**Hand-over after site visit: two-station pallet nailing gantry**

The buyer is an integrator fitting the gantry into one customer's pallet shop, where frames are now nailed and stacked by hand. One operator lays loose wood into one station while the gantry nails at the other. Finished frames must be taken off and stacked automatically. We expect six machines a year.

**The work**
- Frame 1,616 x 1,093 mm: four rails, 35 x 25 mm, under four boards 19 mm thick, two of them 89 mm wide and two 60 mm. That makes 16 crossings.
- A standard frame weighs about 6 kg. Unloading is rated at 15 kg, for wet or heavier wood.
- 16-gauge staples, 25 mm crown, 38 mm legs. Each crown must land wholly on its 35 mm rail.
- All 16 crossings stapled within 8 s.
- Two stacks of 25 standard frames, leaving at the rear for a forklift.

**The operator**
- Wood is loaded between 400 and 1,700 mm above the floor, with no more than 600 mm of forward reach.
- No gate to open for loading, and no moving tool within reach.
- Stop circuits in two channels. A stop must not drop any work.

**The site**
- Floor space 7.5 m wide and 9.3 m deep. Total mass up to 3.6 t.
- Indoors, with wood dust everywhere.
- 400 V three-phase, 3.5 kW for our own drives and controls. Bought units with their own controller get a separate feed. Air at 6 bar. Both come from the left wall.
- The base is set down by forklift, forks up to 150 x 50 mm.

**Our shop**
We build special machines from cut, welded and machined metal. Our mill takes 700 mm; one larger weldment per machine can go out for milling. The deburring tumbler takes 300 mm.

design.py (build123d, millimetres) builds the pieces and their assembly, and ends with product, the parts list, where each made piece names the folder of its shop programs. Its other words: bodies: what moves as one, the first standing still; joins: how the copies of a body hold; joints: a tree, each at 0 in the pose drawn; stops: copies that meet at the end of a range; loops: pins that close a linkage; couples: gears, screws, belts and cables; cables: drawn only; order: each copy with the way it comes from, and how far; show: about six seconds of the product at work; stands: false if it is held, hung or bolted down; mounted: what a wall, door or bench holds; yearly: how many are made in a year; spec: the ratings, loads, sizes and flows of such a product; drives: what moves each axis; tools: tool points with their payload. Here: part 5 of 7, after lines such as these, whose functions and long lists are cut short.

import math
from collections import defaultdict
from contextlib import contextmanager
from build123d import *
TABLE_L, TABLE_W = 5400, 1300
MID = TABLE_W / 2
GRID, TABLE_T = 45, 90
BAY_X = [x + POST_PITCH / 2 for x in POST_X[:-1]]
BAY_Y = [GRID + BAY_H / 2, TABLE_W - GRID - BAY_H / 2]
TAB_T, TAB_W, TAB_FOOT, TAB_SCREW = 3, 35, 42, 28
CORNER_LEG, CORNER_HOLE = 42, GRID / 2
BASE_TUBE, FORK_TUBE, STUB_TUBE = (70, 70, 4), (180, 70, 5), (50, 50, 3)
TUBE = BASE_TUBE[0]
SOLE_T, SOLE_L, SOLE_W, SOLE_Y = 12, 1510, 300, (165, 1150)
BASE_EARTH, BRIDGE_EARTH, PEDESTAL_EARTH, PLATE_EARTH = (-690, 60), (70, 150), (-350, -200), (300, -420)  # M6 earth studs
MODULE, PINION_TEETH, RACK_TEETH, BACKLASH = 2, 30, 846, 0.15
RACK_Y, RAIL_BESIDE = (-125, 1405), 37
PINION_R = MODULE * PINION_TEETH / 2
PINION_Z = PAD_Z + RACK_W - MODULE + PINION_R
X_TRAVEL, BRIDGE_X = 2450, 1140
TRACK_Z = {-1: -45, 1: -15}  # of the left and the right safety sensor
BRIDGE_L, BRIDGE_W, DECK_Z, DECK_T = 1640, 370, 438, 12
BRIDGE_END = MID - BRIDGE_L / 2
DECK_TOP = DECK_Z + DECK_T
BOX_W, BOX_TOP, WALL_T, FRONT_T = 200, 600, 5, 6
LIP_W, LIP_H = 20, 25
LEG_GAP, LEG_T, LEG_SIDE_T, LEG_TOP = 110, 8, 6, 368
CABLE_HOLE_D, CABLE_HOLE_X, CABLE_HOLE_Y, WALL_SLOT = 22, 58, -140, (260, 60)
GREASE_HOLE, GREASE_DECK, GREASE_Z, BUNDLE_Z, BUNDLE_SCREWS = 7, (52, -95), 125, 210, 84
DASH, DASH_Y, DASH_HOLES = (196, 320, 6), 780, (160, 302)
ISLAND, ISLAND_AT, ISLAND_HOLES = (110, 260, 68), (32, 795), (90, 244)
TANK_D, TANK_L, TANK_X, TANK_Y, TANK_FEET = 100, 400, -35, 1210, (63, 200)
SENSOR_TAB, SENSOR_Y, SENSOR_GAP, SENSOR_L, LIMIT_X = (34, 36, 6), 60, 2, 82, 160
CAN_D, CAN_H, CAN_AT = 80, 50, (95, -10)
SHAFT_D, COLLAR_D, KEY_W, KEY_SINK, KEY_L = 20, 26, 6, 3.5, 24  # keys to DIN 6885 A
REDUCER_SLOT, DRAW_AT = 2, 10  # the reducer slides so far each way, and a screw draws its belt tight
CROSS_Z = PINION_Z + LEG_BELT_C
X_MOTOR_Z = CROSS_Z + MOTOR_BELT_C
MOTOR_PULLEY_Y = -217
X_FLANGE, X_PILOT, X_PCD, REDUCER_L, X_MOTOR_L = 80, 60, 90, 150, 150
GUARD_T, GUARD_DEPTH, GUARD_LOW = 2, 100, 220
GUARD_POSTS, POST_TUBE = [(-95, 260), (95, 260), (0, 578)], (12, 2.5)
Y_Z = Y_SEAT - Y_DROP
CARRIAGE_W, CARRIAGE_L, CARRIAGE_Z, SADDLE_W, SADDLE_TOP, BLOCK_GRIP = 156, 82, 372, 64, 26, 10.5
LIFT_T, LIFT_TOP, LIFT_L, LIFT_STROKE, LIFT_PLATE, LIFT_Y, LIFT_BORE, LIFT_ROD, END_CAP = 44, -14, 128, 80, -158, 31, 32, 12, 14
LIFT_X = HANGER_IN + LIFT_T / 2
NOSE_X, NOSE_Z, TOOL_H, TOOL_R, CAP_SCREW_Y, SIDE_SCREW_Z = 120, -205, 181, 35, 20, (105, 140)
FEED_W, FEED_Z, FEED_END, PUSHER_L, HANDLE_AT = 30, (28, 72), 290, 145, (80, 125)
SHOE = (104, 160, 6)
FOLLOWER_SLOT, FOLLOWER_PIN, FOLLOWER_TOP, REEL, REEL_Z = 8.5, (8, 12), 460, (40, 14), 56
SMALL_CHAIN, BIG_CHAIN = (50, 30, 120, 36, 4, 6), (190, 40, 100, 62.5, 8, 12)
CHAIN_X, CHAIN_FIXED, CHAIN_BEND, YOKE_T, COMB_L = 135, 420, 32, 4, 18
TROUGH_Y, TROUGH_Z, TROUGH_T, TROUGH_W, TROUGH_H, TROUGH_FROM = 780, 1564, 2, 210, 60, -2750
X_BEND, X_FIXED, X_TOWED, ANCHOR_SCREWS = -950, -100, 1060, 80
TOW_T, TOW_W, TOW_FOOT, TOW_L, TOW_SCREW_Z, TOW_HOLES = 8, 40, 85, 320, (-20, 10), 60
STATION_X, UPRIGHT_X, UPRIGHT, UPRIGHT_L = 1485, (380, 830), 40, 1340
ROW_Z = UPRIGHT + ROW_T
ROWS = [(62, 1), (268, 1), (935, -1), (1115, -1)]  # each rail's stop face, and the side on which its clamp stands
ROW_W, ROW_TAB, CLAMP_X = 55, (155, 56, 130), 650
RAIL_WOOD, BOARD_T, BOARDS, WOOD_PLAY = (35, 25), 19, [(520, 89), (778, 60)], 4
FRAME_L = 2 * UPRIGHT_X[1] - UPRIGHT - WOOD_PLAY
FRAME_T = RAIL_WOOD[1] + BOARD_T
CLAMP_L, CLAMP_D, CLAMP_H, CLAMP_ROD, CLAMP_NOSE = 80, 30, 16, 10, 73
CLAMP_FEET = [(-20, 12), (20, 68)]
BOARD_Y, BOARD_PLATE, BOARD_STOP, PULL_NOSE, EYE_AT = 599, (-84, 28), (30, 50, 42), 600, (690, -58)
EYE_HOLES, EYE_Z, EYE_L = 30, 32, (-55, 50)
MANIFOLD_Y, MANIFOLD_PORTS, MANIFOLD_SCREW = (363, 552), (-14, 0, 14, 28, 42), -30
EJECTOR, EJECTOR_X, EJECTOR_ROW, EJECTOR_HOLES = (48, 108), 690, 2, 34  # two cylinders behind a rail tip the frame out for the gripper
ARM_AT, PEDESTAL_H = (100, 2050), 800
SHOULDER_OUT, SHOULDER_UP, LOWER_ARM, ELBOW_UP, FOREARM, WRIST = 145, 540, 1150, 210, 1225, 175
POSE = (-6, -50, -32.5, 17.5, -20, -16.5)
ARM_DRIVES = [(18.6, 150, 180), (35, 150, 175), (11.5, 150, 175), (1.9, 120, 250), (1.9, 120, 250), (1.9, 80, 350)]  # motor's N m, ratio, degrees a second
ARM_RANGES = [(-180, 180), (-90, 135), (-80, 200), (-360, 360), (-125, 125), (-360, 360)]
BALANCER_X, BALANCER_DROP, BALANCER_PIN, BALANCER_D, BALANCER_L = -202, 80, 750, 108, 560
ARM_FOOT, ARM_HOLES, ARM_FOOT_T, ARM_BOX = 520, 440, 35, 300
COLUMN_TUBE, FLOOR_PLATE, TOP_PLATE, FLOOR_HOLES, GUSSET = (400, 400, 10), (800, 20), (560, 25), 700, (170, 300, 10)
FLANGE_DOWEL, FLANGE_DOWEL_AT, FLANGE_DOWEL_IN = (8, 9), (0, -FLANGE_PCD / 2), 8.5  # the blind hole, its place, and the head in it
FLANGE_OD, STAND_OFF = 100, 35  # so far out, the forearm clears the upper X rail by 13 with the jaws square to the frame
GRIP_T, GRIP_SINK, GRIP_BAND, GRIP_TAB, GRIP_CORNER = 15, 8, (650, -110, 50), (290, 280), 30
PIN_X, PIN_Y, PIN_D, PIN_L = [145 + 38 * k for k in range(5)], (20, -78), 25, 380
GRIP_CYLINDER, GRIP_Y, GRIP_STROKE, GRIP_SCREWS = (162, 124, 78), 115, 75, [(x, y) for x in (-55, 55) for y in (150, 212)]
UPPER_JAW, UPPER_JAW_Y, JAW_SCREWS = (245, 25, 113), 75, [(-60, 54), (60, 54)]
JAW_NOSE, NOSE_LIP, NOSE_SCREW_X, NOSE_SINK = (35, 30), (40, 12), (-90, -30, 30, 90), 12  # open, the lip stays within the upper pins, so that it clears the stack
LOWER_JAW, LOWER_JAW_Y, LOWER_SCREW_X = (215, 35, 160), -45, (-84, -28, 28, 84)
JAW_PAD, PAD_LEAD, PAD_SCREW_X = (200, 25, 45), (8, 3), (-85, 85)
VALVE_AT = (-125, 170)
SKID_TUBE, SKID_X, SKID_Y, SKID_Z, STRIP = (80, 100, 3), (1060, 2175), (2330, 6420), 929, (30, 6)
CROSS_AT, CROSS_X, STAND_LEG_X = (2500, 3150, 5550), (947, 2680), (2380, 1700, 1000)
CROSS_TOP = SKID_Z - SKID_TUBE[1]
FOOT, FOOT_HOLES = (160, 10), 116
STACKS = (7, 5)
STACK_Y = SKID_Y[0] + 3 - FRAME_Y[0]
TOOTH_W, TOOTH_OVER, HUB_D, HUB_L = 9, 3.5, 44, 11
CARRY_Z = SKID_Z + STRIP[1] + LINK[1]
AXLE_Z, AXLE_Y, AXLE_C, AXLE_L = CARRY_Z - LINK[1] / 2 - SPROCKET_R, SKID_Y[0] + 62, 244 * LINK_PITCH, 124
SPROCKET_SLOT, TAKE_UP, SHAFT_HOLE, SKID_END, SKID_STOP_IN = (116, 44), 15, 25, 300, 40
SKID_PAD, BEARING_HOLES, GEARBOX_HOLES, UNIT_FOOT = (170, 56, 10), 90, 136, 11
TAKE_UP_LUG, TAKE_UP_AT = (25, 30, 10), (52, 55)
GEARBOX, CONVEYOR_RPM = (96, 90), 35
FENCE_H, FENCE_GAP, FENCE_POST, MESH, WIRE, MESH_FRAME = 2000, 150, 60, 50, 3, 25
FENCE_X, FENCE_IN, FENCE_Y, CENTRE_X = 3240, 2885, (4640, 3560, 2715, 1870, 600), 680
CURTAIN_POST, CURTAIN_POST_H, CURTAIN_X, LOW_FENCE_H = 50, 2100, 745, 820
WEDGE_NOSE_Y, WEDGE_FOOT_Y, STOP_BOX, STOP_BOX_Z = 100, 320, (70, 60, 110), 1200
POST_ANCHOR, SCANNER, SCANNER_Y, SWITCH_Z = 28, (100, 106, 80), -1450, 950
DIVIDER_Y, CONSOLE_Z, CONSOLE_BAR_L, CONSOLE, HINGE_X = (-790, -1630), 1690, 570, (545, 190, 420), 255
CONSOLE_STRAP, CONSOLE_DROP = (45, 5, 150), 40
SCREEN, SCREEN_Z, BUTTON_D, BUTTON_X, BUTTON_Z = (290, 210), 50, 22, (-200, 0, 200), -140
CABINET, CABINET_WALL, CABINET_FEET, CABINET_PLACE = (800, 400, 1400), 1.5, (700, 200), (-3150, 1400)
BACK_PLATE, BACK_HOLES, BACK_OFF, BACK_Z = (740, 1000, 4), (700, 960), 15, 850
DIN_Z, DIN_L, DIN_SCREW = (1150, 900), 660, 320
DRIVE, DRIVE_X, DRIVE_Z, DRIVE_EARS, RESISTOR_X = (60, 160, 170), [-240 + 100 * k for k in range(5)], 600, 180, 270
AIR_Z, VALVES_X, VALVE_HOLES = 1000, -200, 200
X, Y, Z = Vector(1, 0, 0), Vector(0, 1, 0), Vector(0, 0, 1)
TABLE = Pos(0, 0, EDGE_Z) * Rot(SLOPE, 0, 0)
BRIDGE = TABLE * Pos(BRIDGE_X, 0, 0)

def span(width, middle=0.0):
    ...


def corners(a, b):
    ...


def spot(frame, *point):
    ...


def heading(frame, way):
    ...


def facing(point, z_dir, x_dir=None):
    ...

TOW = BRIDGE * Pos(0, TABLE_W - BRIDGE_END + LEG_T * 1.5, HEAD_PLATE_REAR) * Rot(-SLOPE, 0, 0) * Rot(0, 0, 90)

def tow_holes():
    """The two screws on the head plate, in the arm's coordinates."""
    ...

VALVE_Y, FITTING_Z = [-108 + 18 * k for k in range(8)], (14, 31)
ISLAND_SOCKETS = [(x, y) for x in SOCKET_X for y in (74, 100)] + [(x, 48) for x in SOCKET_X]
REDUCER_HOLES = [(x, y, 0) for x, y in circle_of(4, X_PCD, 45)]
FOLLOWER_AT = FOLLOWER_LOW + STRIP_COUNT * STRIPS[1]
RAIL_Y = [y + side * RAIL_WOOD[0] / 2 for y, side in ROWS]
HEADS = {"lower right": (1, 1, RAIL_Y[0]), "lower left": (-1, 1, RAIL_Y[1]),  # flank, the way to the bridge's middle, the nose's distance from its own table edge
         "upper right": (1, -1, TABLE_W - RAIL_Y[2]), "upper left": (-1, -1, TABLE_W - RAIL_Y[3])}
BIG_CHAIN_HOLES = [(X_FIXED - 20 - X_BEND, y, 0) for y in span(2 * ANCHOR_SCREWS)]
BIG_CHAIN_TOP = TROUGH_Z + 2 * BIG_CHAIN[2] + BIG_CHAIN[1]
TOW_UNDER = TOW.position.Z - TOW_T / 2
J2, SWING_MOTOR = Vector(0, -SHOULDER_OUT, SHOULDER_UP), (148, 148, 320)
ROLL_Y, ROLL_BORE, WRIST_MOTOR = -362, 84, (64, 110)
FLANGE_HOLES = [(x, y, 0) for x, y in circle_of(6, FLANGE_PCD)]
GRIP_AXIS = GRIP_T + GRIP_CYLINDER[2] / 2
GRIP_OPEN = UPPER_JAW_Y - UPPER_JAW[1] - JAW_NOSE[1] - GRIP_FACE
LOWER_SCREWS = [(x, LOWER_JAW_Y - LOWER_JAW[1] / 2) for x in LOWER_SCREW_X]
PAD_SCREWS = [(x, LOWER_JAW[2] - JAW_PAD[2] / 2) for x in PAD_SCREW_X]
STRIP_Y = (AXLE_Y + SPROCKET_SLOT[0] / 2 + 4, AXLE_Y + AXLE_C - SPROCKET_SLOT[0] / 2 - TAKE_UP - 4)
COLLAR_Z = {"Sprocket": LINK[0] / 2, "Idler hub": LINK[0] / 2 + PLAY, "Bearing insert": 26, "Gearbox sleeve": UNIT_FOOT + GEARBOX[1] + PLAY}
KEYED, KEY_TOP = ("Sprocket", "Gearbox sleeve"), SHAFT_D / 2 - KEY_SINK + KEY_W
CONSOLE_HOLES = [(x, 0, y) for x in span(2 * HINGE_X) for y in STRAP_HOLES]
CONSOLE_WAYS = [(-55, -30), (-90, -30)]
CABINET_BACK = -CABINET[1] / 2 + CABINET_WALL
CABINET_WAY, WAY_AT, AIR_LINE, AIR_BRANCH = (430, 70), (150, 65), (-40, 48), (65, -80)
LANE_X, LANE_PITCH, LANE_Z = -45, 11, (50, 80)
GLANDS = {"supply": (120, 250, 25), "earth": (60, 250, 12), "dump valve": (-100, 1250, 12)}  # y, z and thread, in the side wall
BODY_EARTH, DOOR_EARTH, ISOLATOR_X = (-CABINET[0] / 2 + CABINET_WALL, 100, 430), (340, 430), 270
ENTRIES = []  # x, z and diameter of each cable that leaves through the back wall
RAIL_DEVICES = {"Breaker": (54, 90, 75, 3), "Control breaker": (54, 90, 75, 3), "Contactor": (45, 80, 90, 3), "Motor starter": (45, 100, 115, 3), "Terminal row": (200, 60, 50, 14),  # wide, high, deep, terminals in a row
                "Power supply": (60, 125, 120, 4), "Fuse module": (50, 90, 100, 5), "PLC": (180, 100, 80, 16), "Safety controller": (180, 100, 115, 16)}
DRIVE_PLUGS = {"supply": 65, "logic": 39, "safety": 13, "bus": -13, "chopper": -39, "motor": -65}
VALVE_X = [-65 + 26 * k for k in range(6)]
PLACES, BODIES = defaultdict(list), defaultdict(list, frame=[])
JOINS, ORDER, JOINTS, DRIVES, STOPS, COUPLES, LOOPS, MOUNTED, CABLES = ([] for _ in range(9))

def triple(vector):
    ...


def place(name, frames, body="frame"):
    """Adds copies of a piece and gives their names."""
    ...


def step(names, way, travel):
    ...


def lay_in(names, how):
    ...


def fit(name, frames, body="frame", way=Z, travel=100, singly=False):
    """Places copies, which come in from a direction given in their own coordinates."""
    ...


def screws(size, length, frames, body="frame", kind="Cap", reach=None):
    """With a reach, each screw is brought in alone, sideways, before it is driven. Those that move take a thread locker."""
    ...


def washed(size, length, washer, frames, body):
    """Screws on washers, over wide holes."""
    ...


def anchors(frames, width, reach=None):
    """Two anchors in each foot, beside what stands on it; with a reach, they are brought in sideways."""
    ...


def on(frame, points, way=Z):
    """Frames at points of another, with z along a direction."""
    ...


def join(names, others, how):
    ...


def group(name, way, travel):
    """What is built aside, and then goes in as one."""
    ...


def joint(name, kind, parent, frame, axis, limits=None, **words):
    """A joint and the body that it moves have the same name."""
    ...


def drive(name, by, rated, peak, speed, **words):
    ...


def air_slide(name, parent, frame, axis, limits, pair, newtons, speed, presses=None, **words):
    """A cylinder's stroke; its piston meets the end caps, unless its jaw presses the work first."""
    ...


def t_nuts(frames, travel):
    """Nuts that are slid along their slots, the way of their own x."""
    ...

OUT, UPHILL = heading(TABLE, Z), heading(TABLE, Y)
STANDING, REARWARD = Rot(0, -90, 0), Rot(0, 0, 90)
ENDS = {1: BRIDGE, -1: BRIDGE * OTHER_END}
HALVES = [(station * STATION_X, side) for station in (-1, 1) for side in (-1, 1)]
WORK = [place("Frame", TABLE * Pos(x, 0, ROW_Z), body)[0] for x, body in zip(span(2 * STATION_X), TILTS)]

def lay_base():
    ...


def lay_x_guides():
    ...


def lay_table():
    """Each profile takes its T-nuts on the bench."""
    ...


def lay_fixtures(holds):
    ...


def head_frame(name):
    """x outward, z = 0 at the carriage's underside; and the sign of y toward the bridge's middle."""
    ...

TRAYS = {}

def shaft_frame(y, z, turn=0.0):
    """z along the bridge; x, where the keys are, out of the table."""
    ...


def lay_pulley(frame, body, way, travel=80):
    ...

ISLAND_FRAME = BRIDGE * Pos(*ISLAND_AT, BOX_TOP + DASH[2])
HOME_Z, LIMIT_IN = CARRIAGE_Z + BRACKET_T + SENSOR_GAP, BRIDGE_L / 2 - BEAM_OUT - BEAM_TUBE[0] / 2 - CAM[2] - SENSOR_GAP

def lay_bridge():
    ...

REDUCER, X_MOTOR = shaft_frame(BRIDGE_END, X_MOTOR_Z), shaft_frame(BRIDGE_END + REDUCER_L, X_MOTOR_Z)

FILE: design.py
def lay_x_belt(face, unit):
    washed(6, 20, "Reducer washer", on(REDUCER, [(x, y, -LEG_T) for x, y, _ in REDUCER_HOLES], -Z), "bridge")
    screws(6, 50, BRIDGE * Pos(0, BRIDGE_END + DRAW_AT, BOX_TOP), "bridge")
    pulleys = []
    for z, body in ((X_MOTOR_Z, "reducer output"), (CROSS_Z, "cross shaft")):
        frame = shaft_frame(MOTOR_PULLEY_Y, z)
        fit("Short key", frame, body, X, 20)
        pulleys += lay_pulley(frame, body, -Z)
    belt_copy = place("Motor belt", shaft_frame(MOTOR_PULLEY_Y, CROSS_Z), "bridge")
    lay_in(belt_copy, "wound")  # a closed belt, slid on while the reducer is let down in its slots
    joint("reducer output", "hinge", "bridge", REDUCER, Z)
    joint("x rotor", "hinge", "bridge", X_MOTOR, Z)
    COUPLES.append({"follows": "reducer output", "drive": "cross shaft", "between": pulleys, "belt": belt_copy[0]})
    COUPLES.append({"follows": "x rotor", "drive": "reducer output", "ratio": 10, "between": [unit[3], unit[1]], "unit": True})
    drive("bridge", unit[2:], 950, 1600, 940, brake=True)  # 3.18 N m, 10:1, pinions of 60; the drive limits the peak to what the belts bear; the brake alone stops it in 120
    with group("guard", -UPHILL, 150):
        band = fit("Guard band", [face * facing((0, 0, LEG_T + GUARD_DEPTH / 2), Y, side * X) for side in (-1, 1)], "bridge", X)
        lid = fit("Guard lid", face * Pos(0, 0, LEG_T + GUARD_DEPTH), "bridge")
        floor = fit("Guard floor", face * facing((0, GUARD_LOW, LEG_T + GUARD_DEPTH / 2), Y, X), "bridge", -Z)
        join(band + floor, lid, "weld")  # TIG
        join(band[:1], band[1:], "weld")
        fit("Guard post", [face * Pos(x, z, LEG_T) for x, z in GUARD_POSTS], "bridge", -Z, 120)
    screws(6, 110, [face * Pos(x, z, LEG_T + GUARD_DEPTH + GUARD_T) for x, z in GUARD_POSTS], "bridge")


MAIN_CHAIN = Pos(X_BEND, TROUGH_Y, TROUGH_Z)


def lay_head_plate(face):
    fit("Lubricator", [face * Pos(x, CAN_AT[1], LEG_T) for x in span(2 * CAN_AT[0])], "bridge")
    for name, level in (("Safety sensor", -LIMIT_IN), ("Lock nut", LEG_T)):
        fit(name, [face * Pos(-side * LIMIT_X, z, level) for side, z in TRACK_Z.items()], "bridge")
    fit("Earth stud", face * Pos(*BRIDGE_EARTH, LEG_T), "bridge", travel=20)
    fit("Bundle clamp", face * Pos(0, BUNDLE_Z, LEG_T), "bridge")
    screws(6, 16, [face * Pos(x, BUNDLE_Z, LEG_T + 8) for x in span(BUNDLE_SCREWS)], "bridge")
    fit("Main chain", MAIN_CHAIN, travel=300)  # it is pinned to its moving end and rolls with it
    screws(6, 14, on(MAIN_CHAIN, [(x, y, -TROUGH_T) for x, y, _ in BIG_CHAIN_HOLES], -Z))
    fit("Main chain end", Pos(BRIDGE_X, TROUGH_Y, TOW_UNDER), "bridge")
    fit("Tow arm", TOW, "bridge")
    screws(8, 16, [TOW * hole for hole in tow_holes()], "bridge")
    screws(6, 20, [Pos(BRIDGE_X, y, TOW_UNDER + TOW_T) for y in span(2 * TOW_HOLES, TROUGH_Y)], "bridge")


CABINET_AT = Pos(*CABINET_PLACE, 0) * REARWARD
BACK = CABINET_AT * facing((0, CABINET_BACK + BACK_OFF, BACK_Z), Y, -X)
AIR_WALL, VALVES_AT = CABINET_AT * facing((-CABINET[0] / 2, 0, AIR_Z), -X, -Y), Pos(VALVES_X, SOLE_Y[1], SOLE_T)
ON_RAIL = {"Breaker": (0, [-ISOLATOR_X]), "Control breaker": (0, [-205]), "Contactor": (0, [-135, -65]), "Motor starter": (0, [0, 55]), "Terminal row": (0, [200]),  # the rail, and places on it
           "Power supply": (1, [-270]), "Fuse module": (1, [-205]), "PLC": (1, [-70]), "Safety controller": (1, [150])}


def gland_frame(name):
    return CABINET_AT * facing((-CABINET[0] / 2, *GLANDS[name][:2]), -X)


def lay_cabinet():
    """Its doors, the isolator and the air inlet are all reached from outside the fence."""
    cabinet, out = place("Cabinet", CABINET_AT), heading(CABINET_AT, Y)
    step(cabinet + place("Entry plate", CABINET_AT * facing((0, -CABINET[1] / 2, 0), -Y, X)) + place("Supply gland", gland_frame("supply"))
         + place("Lead gland", [gland_frame("earth"), gland_frame("dump valve")]), out, 400)
    MOUNTED.extend(cabinet + fit("Stand anchor", [CABINET_AT * Pos(x, y, 0) for x, y in corners(*CABINET_FEET)], travel=40))
    fit("Back plate", BACK, travel=420)
    washed(6, 14, "Wide washer", on(BACK, [(x, y, BACK_PLATE[2]) for x, y in corners(*BACK_HOLES)]), "frame")
    fit("Earth stud", BACK * Pos(*PLATE_EARTH, BACK_PLATE[2]), travel=20)
    drives = [BACK * Pos(x, DRIVE_Z - BACK_Z, BACK_PLATE[2]) for x in DRIVE_X + [RESISTOR_X]]
    fit("Servo drive", drives[:-1], travel=420)
    fit("Braking resistor", drives[-1], travel=420)
    screws(4, 8, [frame * Pos(0, y, 3) for frame in drives for y in span(DRIVE_EARS)])
    rails = [BACK * Pos(0, z - BACK_Z, BACK_PLATE[2]) for z in DIN_Z]
    din = fit("DIN rail", rails, travel=420)
    screws(4, 6, [rail * Pos(x, 0, 1) for rail in rails for x in span(2 * DIN_SCREW)])
    for name, (k, places) in ON_RAIL.items():
        join(fit(name, [rails[k] * Pos(x, 0, 0) for x in places], travel=420), [din[k]], "snap")
    for name in ("Cabinet door", "Switch door"):  # each swings on its outer edge, and is drawn shut
        fit(name, CABINET_AT * Pos(0, CABINET[1] / 2, 0), way=Y, travel=350)
    for name, frame, holes, way in (("Air service", AIR_WALL, 140, Z), ("Clamp valves", VALVES_AT, VALVE_HOLES, Y)):
        fit(name, frame, way=way, travel=300)
        screws(6, 14, [frame * Pos(x, 0, 4) for x in span(holes)])


ARM_BASE = Pos(*ARM_AT, PEDESTAL_H)


def arm_links(pose):
    """The frames of turret, lower arm, elbow, forearm, hand and flange."""
    turret = ARM_BASE * Rot(0, 0, pose[0])
    lower = turret * Pos(J2) * Rot(pose[1], 0, 0)
    elbow = lower * Pos(0, 0, LOWER_ARM) * Rot(-pose[2], 0, 0)
    fore = elbow * Pos(0, -FOREARM, ELBOW_UP) * Rot(0, -pose[3], 0)
    hand = fore * Rot(-pose[4], 0, 0)
    return turret, lower, elbow, fore, hand, hand * facing((0, -WRIST, 0), -Y, X) * Rot(0, 0, pose[5])


def arm_to(flange):
    """The joint values that bring the flange to a frame, with the elbow up."""
    wrist, fore = spot(ARM_BASE.inverse() * flange, 0, 0, -WRIST), math.hypot(FOREARM, ELBOW_UP)
    out, up = math.hypot(wrist.X, wrist.Y) - SHOULDER_OUT, wrist.Z - SHOULDER_UP
    reach = math.hypot(out, up)
    lean = math.atan2(out, up) - math.acos((LOWER_ARM ** 2 + reach ** 2 - fore ** 2) / (2 * LOWER_ARM * reach))
    rise = math.atan2(up - LOWER_ARM * math.cos(lean), out - LOWER_ARM * math.sin(lean)) - math.atan2(ELBOW_UP, FOREARM)
    pose = [math.degrees(angle) for angle in (math.atan2(wrist.X, -wrist.Y), lean, lean + rise)]
    way = heading(arm_links(pose + [0, 0, 0])[2].inverse() * flange, Z)
    pose += [math.degrees(math.atan2(way.X, -way.Z)), -math.degrees(math.acos(-way.Y))]
    across = heading(arm_links(pose + [0])[5].inverse() * flange, X)
    pose.append(math.degrees(math.atan2(across.Y, across.X)))
    return {f"arm {k + 1}": round(angle - POSE[k], 3) for k, angle in enumerate(pose)}


TURRET, LOWER, ELBOW, FORE, HAND, FLANGE = arm_links(POSE)
GRIPPER_AT = FLANGE * Pos(0, 0, STAND_OFF)


def lay_arm():
    with group("pedestal", Z, 300):
        floor = fit("Floor plate", Pos(*ARM_AT, 0))
        column = fit("Column", Pos(*ARM_AT, FLOOR_PLATE[1]) * STANDING, way=X)
        gussets = fit("Gusset", [Pos(*ARM_AT, FLOOR_PLATE[1]) * Rot(0, 0, 90 * k) * facing((COLUMN_TUBE[0] / 2, 0, 0), -Y, X) for k in range(4)], way=X)
        join(column, floor + gussets + fit("Top plate", ARM_BASE * Pos(0, 0, -TOP_PLATE[1])), "weld")
        join(gussets, floor, "weld")
    MOUNTED.extend(floor + fit("Pedestal anchor", [Pos(*ARM_AT, 0) * Pos(x, y, 0) for x, y in corners(FLOOR_HOLES, FLOOR_HOLES)]))
    fit("Earth stud", Pos(*ARM_AT, FLOOR_PLATE[1]) * Pos(PEDESTAL_EARTH), travel=20)
    pivot, pin = spot(TURRET, BALANCER_X, J2.Y, J2.Z - BALANCER_DROP), spot(LOWER, BALANCER_X, 0, BALANCER_PIN)
    balancer = facing(pivot, pin - pivot, heading(TURRET, X))
    links = [place("Arm base", ARM_BASE), place("Turret", TURRET, "arm 1"), place("Lower arm", LOWER, "arm 2"), place("Elbow casing", ELBOW, "arm 3"),
             place("Forearm", FORE, "arm 4"), place("Wrist", HAND, "arm 5"), place("Arm flange", FLANGE, "arm 6")]
    reducers = place("Swing reducer", ARM_BASE * Pos(0, 0, 130)) + place("Shoulder reducer", TURRET * facing(J2 + X * 60, X), "arm 1") + place("Elbow reducer", ELBOW * facing((-66, 0, 0), X), "arm 3")
    motors = place("Swing motor", TURRET * Pos(SWING_MOTOR) * REARWARD, "arm 1") + place("Shoulder motor", TURRET * facing(J2 + X * 160, X, Y), "arm 1")
    motors += place("Elbow motor", ELBOW * facing((142, 0, 0), X, Z), "arm 3")
    for frame, body in ((ELBOW * facing((0, 130, ELBOW_UP), Y), "arm 3"), (FORE * facing((0, 280, 0), Y), "arm 4"), (HAND * facing((0, -30, 0), -Y), "arm 5")):
        motors += place("Wrist motor", frame, body)  # each drawn as one block with its reducer
    spring = place("Balancer", balancer, "balancer") + place("Balancer rod", facing(pin, pin - pivot, heading(TURRET, X)), "balancer rod")
    step(sum(links, []) + reducers + motors + spring, Z, 300)
    screws(20, 60, [ARM_BASE * Pos(x, y, ARM_FOOT_T) for x, y in corners(ARM_HOLES, ARM_HOLES)], reach=lambda point: X * math.copysign(400, point.X - ARM_AT[0]))
    axes = [(TURRET * Pos(0, 0, 228), Z), (LOWER * Pos(60, 0, 0), X), (ELBOW * Pos(-66, 0, 0), -X), (FORE * Pos(0, FOREARM + ROLL_Y, 0), -Y), (HAND, -X), (FLANGE * Pos(0, 0, -15), Z)]
    for k, ((frame, axis), angle, limits, (torque, ratio, speed)) in enumerate(zip(axes, POSE, ARM_RANGES, ARM_DRIVES)):  # the full ranges of such an arm; only its controller's zones keep it off the cell and its own gripper
        joint(f"arm {k + 1}", "hinge", f"arm {k}" if k else "frame", frame, axis, [limit - angle for limit in limits])
        drive(f"arm {k + 1}", [motors[k], links[k + (k not in (0, 2))][0]], round(0.9 * torque * ratio), round(0.9 * 2.5 * torque * ratio), speed, brake=True)
    joint("balancer", "hinge", "arm 1", balancer, X)
    length = (pin - pivot).length
    joint("balancer rod", "slide", "balancer", balancer * Pos(0, 0, BALANCER_L), Z, (BALANCER_PIN - BALANCER_DROP + 16 - length, BALANCER_PIN + BALANCER_DROP + 2 - length))
    LOOPS.append({"between": ["balancer rod", "arm 2"], "at": triple(pin), "axis": triple(heading(TURRET, X))})

def lay_gripper():
    """The plate goes on first, while its screws are open to a key."""
    forward = heading(GRIPPER_AT, Z)
    with group("gripper", forward, 100):
        pilot = fit("Flange pilot", FLANGE, "arm 6")
        for z, way in ((0, -Z), (STAND_OFF, Z)):  # their lands lie along the bolt circle
            join(fit("Flange dowel", FLANGE * facing((*FLANGE_DOWEL_AT, z), way, X), "arm 6", travel=20), pilot, "press")
        fit("Gripper plate", GRIPPER_AT, "arm 6")
        lower = GRIPPER_AT * facing((0, LOWER_JAW_Y, GRIP_T), Y, -X)
        fit("Lower jaw", lower, "arm 6", Y)
        pins = [(x, y) for x in span(2 * PIN_X[3]) for y in PIN_Y]
        fit("Gripper pin", [GRIPPER_AT * Pos(x, y, GRIP_T) for x, y in pins], "arm 6")
        screws(12, 35, on(GRIPPER_AT, [(x, y, 0) for x, y in LOWER_SCREWS + pins], -Z), "arm 6")
    screws(8, 55, on(GRIPPER_AT, [(x, y, GRIP_T - GRIP_SINK) for x, y, _ in FLANGE_HOLES]), "arm 6")
    pad = fit("Jaw pad", lower * Pos(0, PAD_SCREWS[0][1], JAW_PAD[1] / 2), "arm 6", Y)
    screws(8, 35, on(lower, [(x, y, NOSE_SINK - LOWER_JAW[1]) for x, y in PAD_SCREWS], -Z), "arm 6")
    cylinder = GRIPPER_AT * facing((0, GRIP_Y, GRIP_AXIS), Y, Z)
    with group("upper jaw", forward, 200):
        pair = place("Grip cylinder", cylinder, "arm 6") + place("Grip rod", cylinder, "grip")
        step(pair, forward, 100)
        jaw = GRIPPER_AT * facing((0, UPPER_JAW_Y - UPPER_JAW[1], GRIP_T + 2), Y, -X)
        fit("Upper jaw", jaw, "grip", -Z)
        screws(12, 35, on(jaw, [(x, z - GRIP_T - 2, 13) for x, z in JAW_SCREWS], -Z), "grip")
        nose = jaw * Pos(0, UPPER_JAW[2], -JAW_NOSE[1])
        lip = fit("Jaw nose", nose, "grip", -Z)
        screws(8, 35, on(nose, [(x, -JAW_NOSE[0] / 2, NOSE_SINK) for x in NOSE_SCREW_X], -Z), "grip")
    screws(12, 35, on(GRIPPER_AT, [(x, y, 0) for x, y in GRIP_SCREWS], -Z), "arm 6")
    valve = GRIPPER_AT * facing((*VALVE_AT, 0), -Z, -X)
    fit("Gripper valve", valve, "arm 6", travel=30)
    screws(5, 16, [valve * Pos(0, y, 4) for y in span(140)], "arm 6")
    air_slide("grip", "arm 6", cylinder, -Z, (0, GRIP_OPEN), pair, 900, 100, lip + pad)  # at 3 bar: friction holds a hanging frame, and the pins bear a level one


def lay_stands():
    for side, count in zip((-1, 1), STACKS):
        feet = []

        def upright(name, x, y):
            foot = fit("Stand foot", Pos(side * x, y, 0))
            post = fit(name, Pos(side * x, y, FOOT[1]) * STANDING, way=X)
            join(post, foot, "weld")
            feet.append((foot[0], Pos(side * x, y, 0)))
            return post

        with group(f"stand {side + 1}", Z, 300):
            beams = []
            for y in CROSS_AT:
                posts = [upright("Stand leg", x, y)[0] for x in STAND_LEG_X[:3 if y == CROSS_AT[-1] else 1]]
                posts += upright("Back post", CROSS_X[0] - TUBE / 2, y) if y != CROSS_AT[-1] else []
                beams += fit("Cross beam", Pos(min(side * x for x in CROSS_X), y, CROSS_TOP - TUBE / 2), way=Y)
                join(beams[-1:], posts, "weld")
            guide = facing((side * CROSS_X[1], CROSS_AT[-1] + TUBE / 2 + 3, CROSS_TOP - 280), -side * Y, side * X)
            join(fit("Fork guide", guide, way=-side * Z), beams[-1:], "weld")
            for x, inward in zip(SKID_X, (side, -side)):
                head, skid, tail = (fit(name, Pos(side * x, y, SKID_Z - SKID_TUBE[1] / 2) * REARWARD) for name, y in (("Skid head", SKID_Y[0]), ("Skid", SKID_Y[0] + SKID_END), ("Skid tail", SKID_Y[1] - SKID_END)))
                stop = fit("Skid stop", Pos(side * x, SKID_Y[1] - SKID_STOP_IN, SKID_Z) * STANDING, way=X)
                post = upright("Guide post", x, SKID_Y[0] - STUB_TUBE[0] / 2)
                strip = fit("Skid strip", Pos(side * x, STRIP_Y[0], SKID_Z + STRIP[1] / 2) * REARWARD)
                pad = fit("Skid pad", facing((side * x + inward * SKID_TUBE[0] / 2, AXLE_Y, AXLE_Z), inward * X, Y))
                lugs = fit("Take-up lug", [facing((side * x + way * SKID_TUBE[0] / 2, AXLE_Y + AXLE_C + TAKE_UP_AT[1], AXLE_Z), Y, way * X) for way in (-1, 1)], way=X)
                for length, others in ((head, beams[:1] + post + pad), (skid, beams[1:] + head + tail + strip), (tail, stop + lugs)):
                    join(length, others, "weld")
        MOUNTED.extend([foot for foot, _ in feet] + fit("Stand anchor", [frame * Pos(x, y, 0) for _, frame in feet for x, y in corners(FOOT_HOLES, FOOT_HOLES)[::3]], travel=40))
        stack, frames = lay_conveyor(side).replace("conveyor", "stack"), []
        for k in range(count):
            level = CARRY_Z + RAIL_WOOD[1] + k * FRAME_T
            frames += fit("Frame", Pos(side * (CROSS_X[0] + FRAME_L / 2 + 3), STACK_Y, level) * Rot(0, 180, 0), stack, -Z, 1400)
            join(frames[-1:], frames[-2:-1], "rests")
        limits = (SKID_Y[0] - STACK_Y - ROWS[0][0], SKID_Y[1] - SKID_STOP_IN - STUB_TUBE[0] / 2 - STACK_Y - ROWS[-1][0])
        joint(stack, "slide", "frame", Pos(side * sum(SKID_X) / 2, STACK_Y + MID, CARRY_Z), Y, limits, loose=True)  # it only lies on the chains, which carry it out
        STOPS.extend({"joint": stack, "at": at, "between": frames[:1] + end} for at, end in zip(limits, (post, stop)))


def gearmotor_frame(side):
    """On the outer skid's inner side, under the stack, with x downward."""
    return facing((side * (SKID_X[1] - SKID_TUBE[0] / 2 - SKID_PAD[2]), AXLE_Y, AXLE_Z), -side * X, -Z)


def set_screws(frame, piece, body):
    seats = [(-SHAFT_D / 2, -1)] + [(KEY_TOP, 1)] * (piece in KEYED)
    fit("Set screw", [frame * facing((x + 12 * way, 0, COLLAR_Z[piece] + HUB_L / 2), way * X) for x, way in seats], body, travel=14)


def lay_conveyor(side):
    """One gearmotor turns a shaft with both chains' sprockets."""
    name = "left conveyor" if side < 0 else "right conveyor"
    wheels = [facing((side * x, AXLE_Y, AXLE_Z), X, -Z) for x in SKID_X]
    bearing, gearmotor = facing((side * (SKID_X[0] + SKID_TUBE[0] / 2 + SKID_PAD[2]), AXLE_Y, AXLE_Z), side * X, -Z), gearmotor_frame(side)
    step(place("Flange bearing", bearing) + place("Bearing insert", bearing, name), side * X, 50)
    with group(f"{name} gearmotor", -side * X, 50):
        motor = place("Conveyor motor", gearmotor) + place("Gearbox sleeve", gearmotor, name)
        step(motor, Z, 100)
        fit("Long key", gearmotor * Pos(0, 0, COLLAR_Z["Gearbox sleeve"] + HUB_L - KEY_L), name, travel=120)
    screws(10, 20, [frame * Pos(0, y, UNIT_FOOT) for frame, holes in ((bearing, BEARING_HOLES), (gearmotor, GEARBOX_HOLES)) for y in span(holes)])
    sprockets = []
    for frame in wheels:
        with group(f"sprocket {len(PLACES['Sprocket']) + 1}", Z, 120):
            sprockets += fit("Sprocket", frame, name)
            fit("Short key", frame * Pos(0, 0, COLLAR_Z["Sprocket"] + HUB_L - KEY_L / 2), name, travel=40)
    shaft = place("Conveyor shaft", facing((side * sum(SKID_X) / 2, AXLE_Y, AXLE_Z), X, -Z), name)
    ORDER.append({"put": shaft, "path": [triple(-side * X * 1400), triple(Y * 1500), triple(Z * FENCE_H)]})
    for frame, piece in zip(wheels + [bearing, gearmotor], ("Sprocket", "Sprocket", "Bearing insert", "Gearbox sleeve")):
        set_screws(frame, piece, name)
    joint(name, "hinge", "frame", bearing * Pos(0, 0, 14), -side * Z)
    drive(name, motor, 39, 70, 6 * CONVEYOR_RPM)
    for frame, sprocket in zip(wheels, sprockets):
        rear, body = Pos(0, AXLE_C, 0) * frame, f"idler {len(PLACES['Idler hub']) + 1}"
        idler = place("Idler hub", rear) + place("Idler sprocket", rear, body)
        step(idler, Z, 120)
        fit("Idler axle", rear, way=side * Z, travel=AXLE_L + 10)
        set_screws(rear, "Idler hub", "frame")
        screws(8, 80, [Pos(rear.position) * facing((x, TAKE_UP_AT[1] + TAKE_UP_LUG[2], 0), Y) for x in span(2 * TAKE_UP_AT[0])])
        links = place("Conveyor chain", Pos(frame.position) * REARWARD)
        lay_in(links, "threaded")
        joint(body, "hinge", "frame", rear, -Z)
        COUPLES.append({"follows": body, "drive": name, "between": [idler[1], sprocket], "belt": links[0]})
    return name


GATE_SWITCH = Pos(FENCE_POST / 2 - FENCE_X, FENCE_Y[2], SWITCH_Z)
STOP_BOXES = {"gate": (-FENCE_X, FENCE_Y[2], 180), "left front": (-FENCE_IN, FENCE_Y[4], 180), "right front": (FENCE_IN, FENCE_Y[4], 0), "left rear": (-FENCE_IN, FENCE_Y[0], 90), "right rear": (FENCE_IN, FENCE_Y[0], 90)}
DESK_AT = Pos(0, DIVIDER_Y[1] - 1.5 * GRID - CONSOLE_STRAP[1], CONSOLE_Z)
DOOR = DESK_AT * facing((0, -CONSOLE[1] - 26, -CONSOLE_DROP - CONSOLE[2] / 2), -Y, X)


def stop_box(name):
    x, y, turn = STOP_BOXES[name]
    return Pos(x, y, STOP_BOX_Z) * Rot(0, 0, turn)


def lay_guards():
    fence, feet = [], []
    for side in (-1, 1):
        line = [(FENCE_IN, FENCE_Y[0]), *((FENCE_X, y) for y in FENCE_Y[:4]), (FENCE_IN, FENCE_Y[3]), (FENCE_IN, FENCE_Y[4])]
        line = [Vector(side * x, y) for x, y in [(CENTRE_X, FENCE_Y[0])] + line]
        feet += [Pos(point) for point in line]
        posts = place("Fence post", feet[-len(line):])
        MOUNTED.extend(posts)
        fence += posts
        for name, a, b in zip(("Low", "Corner", "Side", "Door", "Door", "Corner", "Front"), line, line[1:]):
            fence += place(f"{name} panel", facing((a + b) / 2, Z, b - a))
    fence += place("Rear panel", Pos(0, FENCE_Y[0], 0)) + place("Door header", Pos(-FENCE_X, (FENCE_Y[1] + FENCE_Y[2]) / 2, FENCE_H + 20) * REARWARD)
    fence += place("Gate switch", GATE_SWITCH)  # the panel under the header is a hinged gate, drawn shut
    wedges = [Pos(side * (FENCE_IN - (FENCE_POST + MESH_FRAME) / 2), 0, 0) for side in (-1, 1)]
    MOUNTED.extend(place("Wedge panel", wedges))
    step(fence + MOUNTED[-2:] + place("Stop box", [stop_box(name) for name in STOP_BOXES]), Z, 2500)
    anchors(feet, FENCE_POST)
    anchors([frame * Pos(0, WEDGE_FOOT_Y, 0) * REARWARD for frame in wedges], MESH_FRAME)
    for side in (-1, 1):
        for x, turn in ((CURTAIN_X, 90 - 90 * side), (FENCE_IN, 90 + 90 * side)):
            frame = Pos(side * x, FENCE_Y[0] - 100, 0) * Rot(0, 0, turn)
            column = place("Curtain column", frame)
            MOUNTED.extend(column)
            step(column + place("Light curtain", frame) + place("Lower curtain", frame), Z, 300)
            anchors([frame], CURTAIN_POST, Z * 2200 - Y * 300)
    MOUNTED.extend(fit("Area scanner", Pos(0, SCANNER_Y, 0)))
    anchors([Pos(0, SCANNER_Y, 0)], SCANNER[0])
    posts = place("Divider post", [Pos(0, y, 0) for y in DIVIDER_Y])
    MOUNTED.extend(posts)
    step(posts + place("Divider panel", Pos(0, sum(DIVIDER_Y) / 2, 0) * REARWARD), Z, 300)
    anchors([Pos(0, y, 0) for y in DIVIDER_Y], GRID)
    bar = Pos(0, DIVIDER_Y[1] - GRID, CONSOLE_Z)
    straps = [bar * facing((x, -GRID / 2, 0), -Y, X) for x in span(2 * HINGE_X)]
    brackets = [bar * facing((0, GRID / 2, up * GRID / 2), up * Z, -Y) for up in (-1, 1)]
    with group("console bar", -Y, 100):
        fit("Console bar", bar)
        t_nuts(straps + [bar * facing((0, 0, up * GRID / 2), up * Z, X) for up in (-1, 1)], CONSOLE_BAR_L + 20)
        fit("Corner bracket", brackets)
        screws(8, 14, [frame * Pos(GRID / 2, 0, TAB_T) for frame in brackets], kind="Button")
    screws(8, 14, [frame * facing((TAB_T, 0, CORNER_HOLE), X) for frame in brackets], kind="Button")
    fit("Console strap", straps)
    screws(8, 16, [frame * Pos(0, 0, CONSOLE_STRAP[1]) for frame in straps], kind="Button")
    buttons = [DOOR * Pos(x, BUTTON_Z, 0) for x in BUTTON_X]
    console = place("Console", DESK_AT)
    step(console + place("Touch panel", DOOR * Pos(0, SCREEN_Z, 0)) + place("Start button", buttons[::2]) + place("Stop button", buttons[1]), -Y, 100)
    screws(8, 16, on(DESK_AT, [(x, CONSOLE_STRAP[1], z) for x, _, z in CONSOLE_HOLES], Y))
    join(fit("Grommet", on(DESK_AT, [(*way, -CONSOLE_DROP - CONSOLE[2]) for way in CONSOLE_WAYS], -Z), travel=15), console, "press")


lay_base()
lay_x_guides()
lay_fixtures(lay_table())
lay_bridge()
lay_arm()
lay_gripper()
lay_guards()
lay_stands()
lay_cabinet()
step(WORK, OUT, 60)


# ---------------------------------------------------------------- cables and hoses

WORLD, EARTH_H = Pos(), 8
COLOURS = {"black": "black rubber", "grey": "#a9acb0 rubber", "red": "#d8242c rubber", "orange": "#f0601e rubber", "yellow": "#f2d21c rubber", "teal": "#1aa0a0 rubber", "earth": "#7fb82a rubber"}


def cable(d, colour, *legs, bend=100):
    """A cable by the corners of its way, which are rounded; each leg is a body, a frame and points in that frame."""
    points = [(body, spot(frame, *point)) for body, frame, *way in legs for point in way]
    runs = [b - a for (_, a), (_, b) in zip(points, points[1:])]
    room = [run.length * (0.5 if 0 < k < len(runs) - 1 else 0.95) for k, run in enumerate(runs)]
    through = [(*points[0], runs[0].normalized())]
    for k, (body, at) in enumerate(points[1:-1]):
        before, after = runs[k].normalized(), runs[k + 1].normalized()
        reach = min(bend * math.tan(math.radians(before.get_angle(after)) / 2), room[k], room[k + 1])
        for point, way in ((at - before * reach, before), (at + after * reach, after)):
            if (point - through[-1][1]).length > 2:
                through.append((body, point, way))
    through.append((*points[-1], runs[-1].normalized()))
    CABLES.append({"d": d, "finish": COLOURS[colour], "through": [[body, triple(point), triple(way)] for body, point, way in through]})


def terminal(name, way, top=False, copy=0):
    """The mouth of a terminal of a device on a top-hat rail, on the back plate."""
    (width, height, depth, ways), (rail, places) = RAIL_DEVICES[name], ON_RAIL[name]
    return places[copy] + (way - (ways - 1) / 2) * width / ways, DIN_Z[rail] - BACK_Z + (0.4 if top else -0.4) * height, BACK_PLATE[2] + 0.6 * depth


def drive_plug(k, plug):
    """A plug of a servo drive, on the back plate."""
    return DRIVE_X[k] + 10, DRIVE_Z - BACK_Z + DRIVE_PLUGS[plug], BACK_PLATE[2] + DRIVE[2] + 14


OUTGOING = []
LOOM, UNDER_FENCE, OVER_SOLE, AIR_Y = 250, -FENCE_IN - 20, 22, (1315, 1332)  # how far before the back plate the cables drop; where they pass the fence and the sole plates


def cabinet_cable(d, colour, start, *legs, bend=100):
    """From a terminal, along a lane on the floor behind the table, to the first point of its legs."""
    OUTGOING.append((d, colour, start, legs, bend))


def run_lanes():
    """Each cable has its own hole in the entry plate and its own lane; they leave the lanes without crossing."""
    def turn_of(legs):
        return spot(legs[0][1], *legs[0][2])

    def rank(line):
        turn = turn_of(line[3])
        return (1, -turn.X) if turn.Y > CABINET_PLACE[1] else (0, turn.X)

    for n, (d, colour, start, legs, bend) in enumerate(sorted(OUTGOING, key=rank)):
        x, z, depth, turn = LANE_X + LANE_PITCH * n, LANE_Z[n % 2], LOOM + 12 * (n % 6), turn_of(legs)
        y = CABINET_PLACE[1] + x
        floor = [(UNDER_FENCE + 180, y, d / 2), (turn.X - 200, y, d / 2)] if turn.X > UNDER_FENCE + 500 else []
        ENTRIES.append((x, z, d))
        cable(d, colour, ("frame", BACK, start, (*start[:2], depth), (-x, 300 - BACK_Z, depth), (-x, z - BACK_Z, depth)), ("frame", WORLD, (UNDER_FENCE, y, z), *floor, (turn.X, y, turn.Z)), *legs, bend=bend)


def through_gland(d, colour, start, name, *legs):
    gland = gland_frame(name)
    cable(d, colour, ("frame", BACK, start, (*start[:2], LOOM - 20)), ("frame", gland, (0, 0, -110), (0, 0, 110)), *legs, bend=60)


def run_cabinet():
    def jumper(d, colour, a, b, depth):
        cable(d, colour, ("frame", BACK, a, (*a[:2], depth), (*b[:2], depth), b), bend=max(25, 3.2 * d))

    jumper(10, "black", terminal("Breaker", 2), terminal("Contactor", 1), 130)
    jumper(10, "black", terminal("Contactor", 1, True), terminal("Contactor", 1, True, 1), 130)
    jumper(10, "black", terminal("Contactor", 1, copy=1), terminal("Terminal row", 0), 160)
    jumper(10, "black", terminal("Breaker", 0), terminal("Control breaker", 1), 110)
    jumper(8, "black", terminal("Control breaker", 1, True), terminal("Power supply", 1, True), 150)
    jumper(6, "red", terminal("Power supply", 2), terminal("Fuse module", 0), 140)
    jumper(4, "red", terminal("Fuse module", 1), terminal("PLC", 0), 142)
    jumper(4, "red", terminal("Fuse module", 2), terminal("Safety controller", 0), 150)
    jumper(4, "grey", terminal("PLC", 15), terminal("Safety controller", 1), 135)
    for k in range(2):
        jumper(4, "red", terminal("Safety controller", k, True), terminal("Contactor", 2, copy=k), 175 + 8 * k)
        jumper(10, "black", terminal("Terminal row", 1 + k, True), terminal("Motor starter", 1, True, k), 150 + 14 * k)
        jumper(4, "grey", terminal("PLC", k, True), terminal("Motor starter", 0, copy=k), 140)
    for k in range(len(DRIVE_X)):
        jumper(10, "black", terminal("Terminal row", 1 + k), drive_plug(k, "supply"), 232)
        for d, colour, plug, source in ((4, "red", "logic", terminal("Fuse module", 4)), (5, "yellow", "safety", terminal("Safety controller", 2)), (5, "teal", "bus", terminal("PLC", 1))):
            jumper(d, colour, drive_plug(k - 1, plug) if k else source, drive_plug(k, plug), 216)
    jumper(8, "black", drive_plug(4, "chopper"), (RESISTOR_X - 25, DRIVE_Z - BACK_Z - 60, BACK_PLATE[2] + 30), 220)
    wall = CABINET_PLACE[0] - CABINET[1]
    for d, colour, start, name in ((14, "black", terminal("Breaker", 1, True), "supply"), (5, "earth", terminal("Terminal row", 13, True), "earth")):
        x, y, _ = spot(gland_frame(name), 0, 0, 110 + 5 * d)
        through_gland(d, colour, start, name, ("frame", WORLD, (x, y, d / 2), (wall, y, d / 2)))
    coil = (100, 30, AIR_LINE[1])
    through_gland(5, "grey", terminal("Safety controller", 3), "dump valve", ("frame", AIR_WALL, (coil[0], 130, coil[2]), coil))
    inlet = spot(AIR_WALL, -120, *AIR_LINE)
    cable(16, "red", ("frame", WORLD, inlet, inlet - X * 140, (inlet.X - 140, inlet.Y, 8), (wall, inlet.Y, 8)))
    branch, port = spot(AIR_WALL, *AIR_BRANCH, AIR_LINE[1]), spot(VALVES_AT, -50, 50, 15)
    cable(10, "orange", ("frame", WORLD, branch, (branch.X, branch.Y - 25, 5), (UNDER_FENCE + 125, branch.Y - 25, 5), (UNDER_FENCE + 125, AIR_Y[0], 5), (port.X - 220, AIR_Y[0], 5), (port.X, AIR_Y[0], port.Z), port))
    plug = spot(VALVES_AT, 0, 65, 50)
    cabinet_cable(7, "grey", terminal("PLC", 3), ("frame", WORLD, (plug.X, plug.Y + 50, plug.Z), plug))


def run_earths():
    """From the earth terminals to the studs of back plate, cabinet, doors, base, pedestal and bridge."""
    plate, body = (*PLATE_EARTH, BACK_PLATE[2] + EARTH_H), Vector(BODY_EARTH) + X * 15
    start = terminal("Terminal row", 13)
    cable(4, "earth", ("frame", BACK, start, (*start[:2], 150), (*plate[:2], 150), plate), bend=25)
    cable(4, "earth", ("frame", BACK, plate, (*plate[:2], 80)), ("frame", CABINET_AT, body + X * 40, body), bend=25)
    for side in (-1, 1):
        door = Vector(side * DOOR_EARTH[0], CABINET[1] / 2 + 5 - CABINET_WALL, DOOR_EARTH[1])
        cable(4, "earth", ("frame", BACK, plate, (*plate[:2], 90)), ("frame", CABINET_AT, (side * 200, 20, DOOR_EARTH[1] - 90), door - Y * 90, door), bend=30)
    base, pedestal = Vector(BASE_EARTH) + (0, SOLE_Y[1], SOLE_T + EARTH_H), Vector(PEDESTAL_EARTH) + (*ARM_AT, FLOOR_PLATE[1] + EARTH_H)
    cabinet_cable(5, "earth", terminal("Terminal row", 12), ("frame", WORLD, base + Z * 50, base), bend=40)
    cabinet_cable(5, "earth", terminal("Terminal row", 11), ("frame", WORLD, (pedestal.X - 180, pedestal.Y, 2.5), pedestal + (-80, 0, 50), pedestal + Z * 50, pedestal), bend=40)
    stud = Vector(-BRIDGE_EARTH[0], TABLE_W - BRIDGE_END + LEG_T + EARTH_H, BRIDGE_EARTH[1])
    cabinet_cable(5, "earth", terminal("Terminal row", 10), *through_main_chain(3.5)[:2], ("bridge", BRIDGE, (-36, stud.Y + 70, 20), stud + Y * 70, stud))


def through_main_chain(k):
    """The legs of the k-th line from the rear sole plate to the open end of the bridge's box."""
    y, x, s = TROUGH_Y - 77 + 22 * k, 12.5 * (k % 4 - 1.5), TABLE_W - BRIDGE_END + 48 + 13 * (k // 4)
    low, high = TROUGH_Z + BIG_CHAIN[1] / 2, BIG_CHAIN_TOP - BIG_CHAIN[1] / 2
    entry, bend = X_FIXED + 330 - 22 * k, X_BEND - BIG_CHAIN[2]
    return [("frame", WORLD, (entry, TROUGH_Y + 300, OVER_SOLE), (entry, TROUGH_Y + 300, low + 110), (entry, y, low + 110), (entry - 110, y, low), (bend, y, low), (bend, y, high)),
            ("bridge", WORLD, (BRIDGE_X - 42, y, high), (BRIDGE_X - 42, y, high + 85 + 6 * k)), ("bridge", BRIDGE, (x, s, 20), (x, s, 400))]


def to_socket(k):
    """From the box's open end, out of its upper window and down on a socket of the bus node."""
    x, y = ISLAND_SOCKETS[k]
    top = TABLE_W - BRIDGE_END + 50
    return [("bridge", BRIDGE, (22 + 6 * k, top, 575), (22 + 3 * k, 1190, 575), (22 + 3 * k, 1100, 645)), ("bridge", ISLAND_FRAME, (x, y + 60, 110), (x, y, 110), (x, y, ISLAND[2] - 6))]


def run_bridge():
    top = TABLE_W - BRIDGE_END + 55
    for k, (flank, inward, _) in enumerate(HEADS.values()):
        x, y = flank * CABLE_HOLE_X, MID - inward * (MID - CABLE_HOLE_Y)
        lane = (62, 495 + 30 * (flank < 0)) if inward > 0 else (x, 520)
        inside = [(lane[0], top, lane[1])] + ([(lane[0], 250, lane[1]), (x, 170, 510), (x, y + 90, 510), (x, y, 510)] if inward > 0 else [(x, y, lane[1])])
        cabinet_cable(11, ("red", "orange")[k % 2], drive_plug(k, "motor"), *through_main_chain((0, 3, 7, 4)[k]), ("bridge", BRIDGE, *inside, (x, y, Y_Z + 11)))
    plug = X_MOTOR_Z + X_FLANGE / 2 + 14
    cabinet_cable(11, "red", drive_plug(4, "motor"), *through_main_chain(2),
                  ("bridge", BRIDGE, (50, top, 555), (50, 345, 555), (0, 270, plug), (0, BRIDGE_END + REDUCER_L + X_MOTOR_L + 45, plug)))
    cabinet_cable(8, "yellow", terminal("Fuse module", 3), *through_main_chain(5), *to_socket(1))
    cabinet_cable(7, "teal", terminal("PLC", 2), *through_main_chain(6), *to_socket(3))
    tank, half = DECK_TOP + TANK_D / 2 + 8, TANK_L / 2 + 12
    air, chain_legs = spot(AIR_WALL, 120, *AIR_LINE), through_main_chain(1)
    entry = chain_legs[0][2][0]
    cable(12, "orange", ("frame", WORLD, air, air + X * 80, (air.X + 80, air.Y, 6), (UNDER_FENCE + 105, air.Y, 6), (UNDER_FENCE + 105, AIR_Y[1], 6), (entry - 200, AIR_Y[1], 6), (entry, AIR_Y[1], OVER_SOLE)),
          *chain_legs, ("bridge", BRIDGE, (TANK_X, top, tank), (TANK_X, TANK_Y + half, tank)))
    cable(12, "orange", ("bridge", BRIDGE, (TANK_X, TANK_Y - half, tank), (TANK_X, 480, tank), (10, 480, BOX_TOP + 25)), ("bridge", ISLAND_FRAME, (10 - ISLAND_AT[0], -118, 22)))
    for k, (side, z) in enumerate(TRACK_Z.items()):
        plug = Vector(side * LIMIT_X, TABLE_W - BRIDGE_END + SENSOR_L - LIMIT_IN, z)
        cabinet_cable(5, "yellow", terminal("Safety controller", 7 + k), *through_main_chain(5.5 + k)[:2], ("bridge", BRIDGE, plug + Y * 80, plug), bend=60)
    foot, outlet, clear = TABLE_W - BRIDGE_END + LEG_T + 3, CAN_AT[1] + CAN_D / 2 + 4, TABLE_W - BRIDGE_END + 30
    ways = ([(-40, clear, GREASE_Z), (0, clear, GREASE_Z)], [(60, clear - 10, 120), (60, clear - 10, 482), (45, clear - 80, 482), (*GREASE_DECK, 482), (*GREASE_DECK, 200)])
    for x, way, rack in zip(span(2 * CAN_AT[0]), ways, RACK_Y[::-1]):  # grease drips on each pinion, and from there on its rack
        cable(4, "grey", ("bridge", BRIDGE, (x, foot, outlet), (x, foot, outlet + 25), *way, (0, rack, GREASE_Z), (0, rack, PINION_Z + PINION_R + MODULE + 3)), bend=15)


def run_head(k, name):
    (head, hand), (flank, inward, nose) = head_frame(name), HEADS[name]
    carriage, lift, end = f"{name} carriage", f"{name} lift", ENDS[inward]
    low, high = DECK_TOP + SMALL_CHAIN[1] / 2 + 2, DECK_TOP + SMALL_CHAIN[1] / 2 + 2 * SMALL_CHAIN[2]
    bend, level = CHAIN_BEND + nose / 2 - SMALL_CHAIN[2], high - CARRIAGE_Z

    def through_chain(j, across):
        """From a fitting or a socket of the node down the left flank or through the box, round the chain and out of its moving end."""
        valve = VALVE_Y[2 * (k ^ 1) + j // 2] + ISLAND_AT[1]
        start = (ISLAND_AT[0] - ISLAND[0] / 2 - 18, valve, BOX_TOP + DASH[2] + FITTING_Z[j % 2])
        x, cross = -CHAIN_X + across, MID - inward * (25 + 14 * j)
        socket = spot(Pos(*ISLAND_AT, BOX_TOP + DASH[2]), *ISLAND_SOCKETS[8 + k], ISLAND[2] - 6)
        way = [socket, socket + Z * 26, (x - 22, socket.Y - 10 * k, socket.Z + 26)] if j == 1 else [start, (x - 22, *start[1:])]
        way += [(x - 22, cross, 523), (-x, cross, 523)] if flank > 0 else [(x, cross, 523)]
        lane = flank * inward * (CHAIN_X - across)
        return [("bridge", BRIDGE, *way), ("bridge", end, (lane, CHAIN_FIXED + 70, low), (lane, bend, low), (lane, bend, high)),
                (carriage, head, (CHAIN_X - across, hand * (190 + across), level), (275 + across, hand * (190 + across), level - 20), (275 + across, hand * 125, 90))]

    port = (NOSE_X + 230, hand * HANDLE_AT[0], NOSE_Z + HANDLE_AT[1])
    cable(12, "orange", *through_chain(0, 11), (lift, head, (300, hand * 165, -10), (480, hand * 175, port[2]), (480, *port[1:]), port), bend=SMALL_CHAIN[2])
    for j, z in ((2, -35), (3, -125)):
        lane = 109 + 7 * j
        across = [(158 + 8 * j, -lane, -16), (158 + 8 * j, lane, -16)] if hand < 0 else []  # under the hanger, to the cylinder's side
        cable(6, "red", *through_chain(j, 14 - 7 * j), (carriage, head, (255, hand * lane, -25), *across, (LIFT_X, lane, z), (LIFT_X, LIFT_Y + LIFT_T / 2, z)), bend=SMALL_CHAIN[2])
    coil = NOSE_Z + FEED_Z[1] + 16
    cable(6, "yellow", *through_chain(1, -14), (lift, head, (240, hand * 140, coil), (NOSE_X + 96, hand * 70, coil), (NOSE_X + 96, hand * 20, coil)), bend=SMALL_CHAIN[2])
    cable(4, "yellow", (lift, head, (NOSE_X + 69, 12, coil), (NOSE_X + 45, 12, coil), (NOSE_X + 40, 50, coil), (NOSE_X - 30, 85, coil)),
          (carriage, head, (LIFT_X - 14, 100, -80), (LIFT_X - 14, LIFT_Y + LIFT_T / 2 - 3, -80)))
    wire = -SHOE[2] - 2
    cable(1.2, "grey", (lift, TRAYS[name], (0, -REEL_Z - REEL[0] / 2, wire)), (f"{name} follower", TRAYS[name], (0, FOLLOWER_PIN[0] / 2 - FOLLOWER_AT, wire)))
    x, y = ISLAND_SOCKETS[2 * k]
    plug, lip = (flank * inward * (BRIDGE_W + SENSOR_TAB[0]) / 2, SENSOR_Y, HOME_Z + SENSOR_L), flank * inward * (BRIDGE_W - LIP_W) / 2
    cable(5, "yellow", ("bridge", end, plug, (*plug[:2], 500), (lip, SENSOR_Y + 70, 482), (lip, MID - 60, 482), (lip * 0.7, MID - 20, 690)),
          ("bridge", ISLAND_FRAME, (x + 40 * flank, y - 30, 100), (x, y, 100), (x, y, ISLAND[2] - 6)))

def run_fixtures():
    behind = -TABLE_T - 115
    for k, (station, side) in enumerate(HALVES):
        half, face = TABLE * Pos(station, 0, 0), UPRIGHT_X[0] - UPRIGHT / 2 - 30

        def port(circuit, number, sign=side):
            """The mouth of a manifold's port and a point before it."""
            y = MANIFOLD_Y[circuit] + MANIFOLD_PORTS[number]
            return (sign * face, y, UPRIGHT / 2), (sign * (face - 36), y, UPRIGHT / 2)

        for row, (y, up) in enumerate(ROWS):
            (mouth, turn), under, tail = port(0, row + (row > 1)), y + up * 14, y + up * (CLAMP_NOSE + CLAMP_FEET[1][1])
            lane, rise, level = turn[0] + side * 5 * (row % 2), side * (CLAMP_X - 45), ROW_Z + CLAMP_H
            cable(4, "red", ("frame", half, mouth, (lane, *turn[1:]), (lane, under, 12), (side * (UPRIGHT_X[0] - 30), under, -15), (rise, under, -15), (rise, tail, -15), (rise, tail, level),
                             (side * (CLAMP_X - CLAMP_D / 2), tail, level)), bend=16)
        mouth, turn = port(1, 0)
        nose = (side * (PULL_NOSE + 12), BOARD_Y - CLAMP_D / 2, ROW_Z + CLAMP_H)
        cable(4, "black", ("frame", half, mouth, turn, (*turn[:2], -25), (nose[0], turn[1] + 16, -25), (nose[0], turn[1] + 16, nose[2]), nose), bend=20)
        outer = station * side > 0
        for circuit, colour in enumerate(("red", "black")):
            if outer:
                here, there = port(circuit, 2)[0], port(circuit, 2, -side)[0]
                sag = (here[1] + (70, -150)[circuit], 30 + 12 * circuit)
                cable(8, colour, ("frame", half, here, (side * (face - 70), *here[1:]), (side * 110, *sag), (-side * 110, *sag), (-side * (face - 70), *there[1:]), there), bend=200)
                inlet = (side * (face + 20), MANIFOLD_Y[circuit] + MANIFOLD_PORTS[-1] + 8, UPRIGHT / 2)
                slot, valve = (side * (face - 50 + 70 * circuit), MID + GRID / 2 + 22), spot(VALVES_AT, VALVE_X[3 * (k // 2) + circuit], -50, 15)
                cable(8, colour, ("frame", WORLD, valve, valve - Y * 300), ("frame", TABLE, (valve.X, slot[1], behind - 10 * circuit)),
                      ("frame", half, (*slot, behind - 10 * circuit), (*slot, inlet[2]), inlet), bend=28)
        for way, level in enumerate((UPRIGHT - EJECTOR[1] + 10, UPRIGHT - 12)):  # to the two ends of the ejector
            valve, x = spot(VALVES_AT, VALVE_X[3 * (k // 2) + 2] + 6 * side, -50, 10 + 10 * way), side * EJECTOR_X + 10 * way
            notch, face, depth = MID + GRID / 2 + 22, RAIL_Y[EJECTOR_ROW] - EJECTOR[0] / 2, behind - 24 - 5 * way - 10 * (k % 2)
            cable(4, "black", ("frame", WORLD, valve, valve - Y * 300), ("frame", TABLE, (valve.X, notch, depth)),
                  ("frame", half, (x, notch, depth), (x, notch, -58), *([(x, face - 30, -58), (x, face - 30, level)] if way else []), (x, face, level)), bend=20)
        hole = min(BAY_X, key=lambda x: abs(x - station - side * EYE_AT[0]))
        plug = (station + side * (EYE_AT[0] + EYE_L[0]), BOARD_Y + EYE_AT[1], ROW_Z + EYE_Z)
        drop = (plug[0] - side * 40, plug[1] - 14)
        cabinet_cable(4, "black", terminal("PLC", 4 + k), ("frame", WORLD, (-45 - 8 * k, SOLE_Y[1] - SOLE_W, OVER_SOLE)),
                      ("frame", TABLE, (-45 - 8 * k, BAY_Y[0] + 8 * k, behind - 250), (-45 - 8 * k, BAY_Y[0] + 8 * k, behind), (hole, BAY_Y[0] + 8 * k, behind), (hole, BAY_Y[0] + 8 * k, -45),
                       (drop[0], drop[1] - 25, -45), (drop[0], drop[1] - 25, plug[2]), (drop[0], *plug[1:]), plug), bend=40)
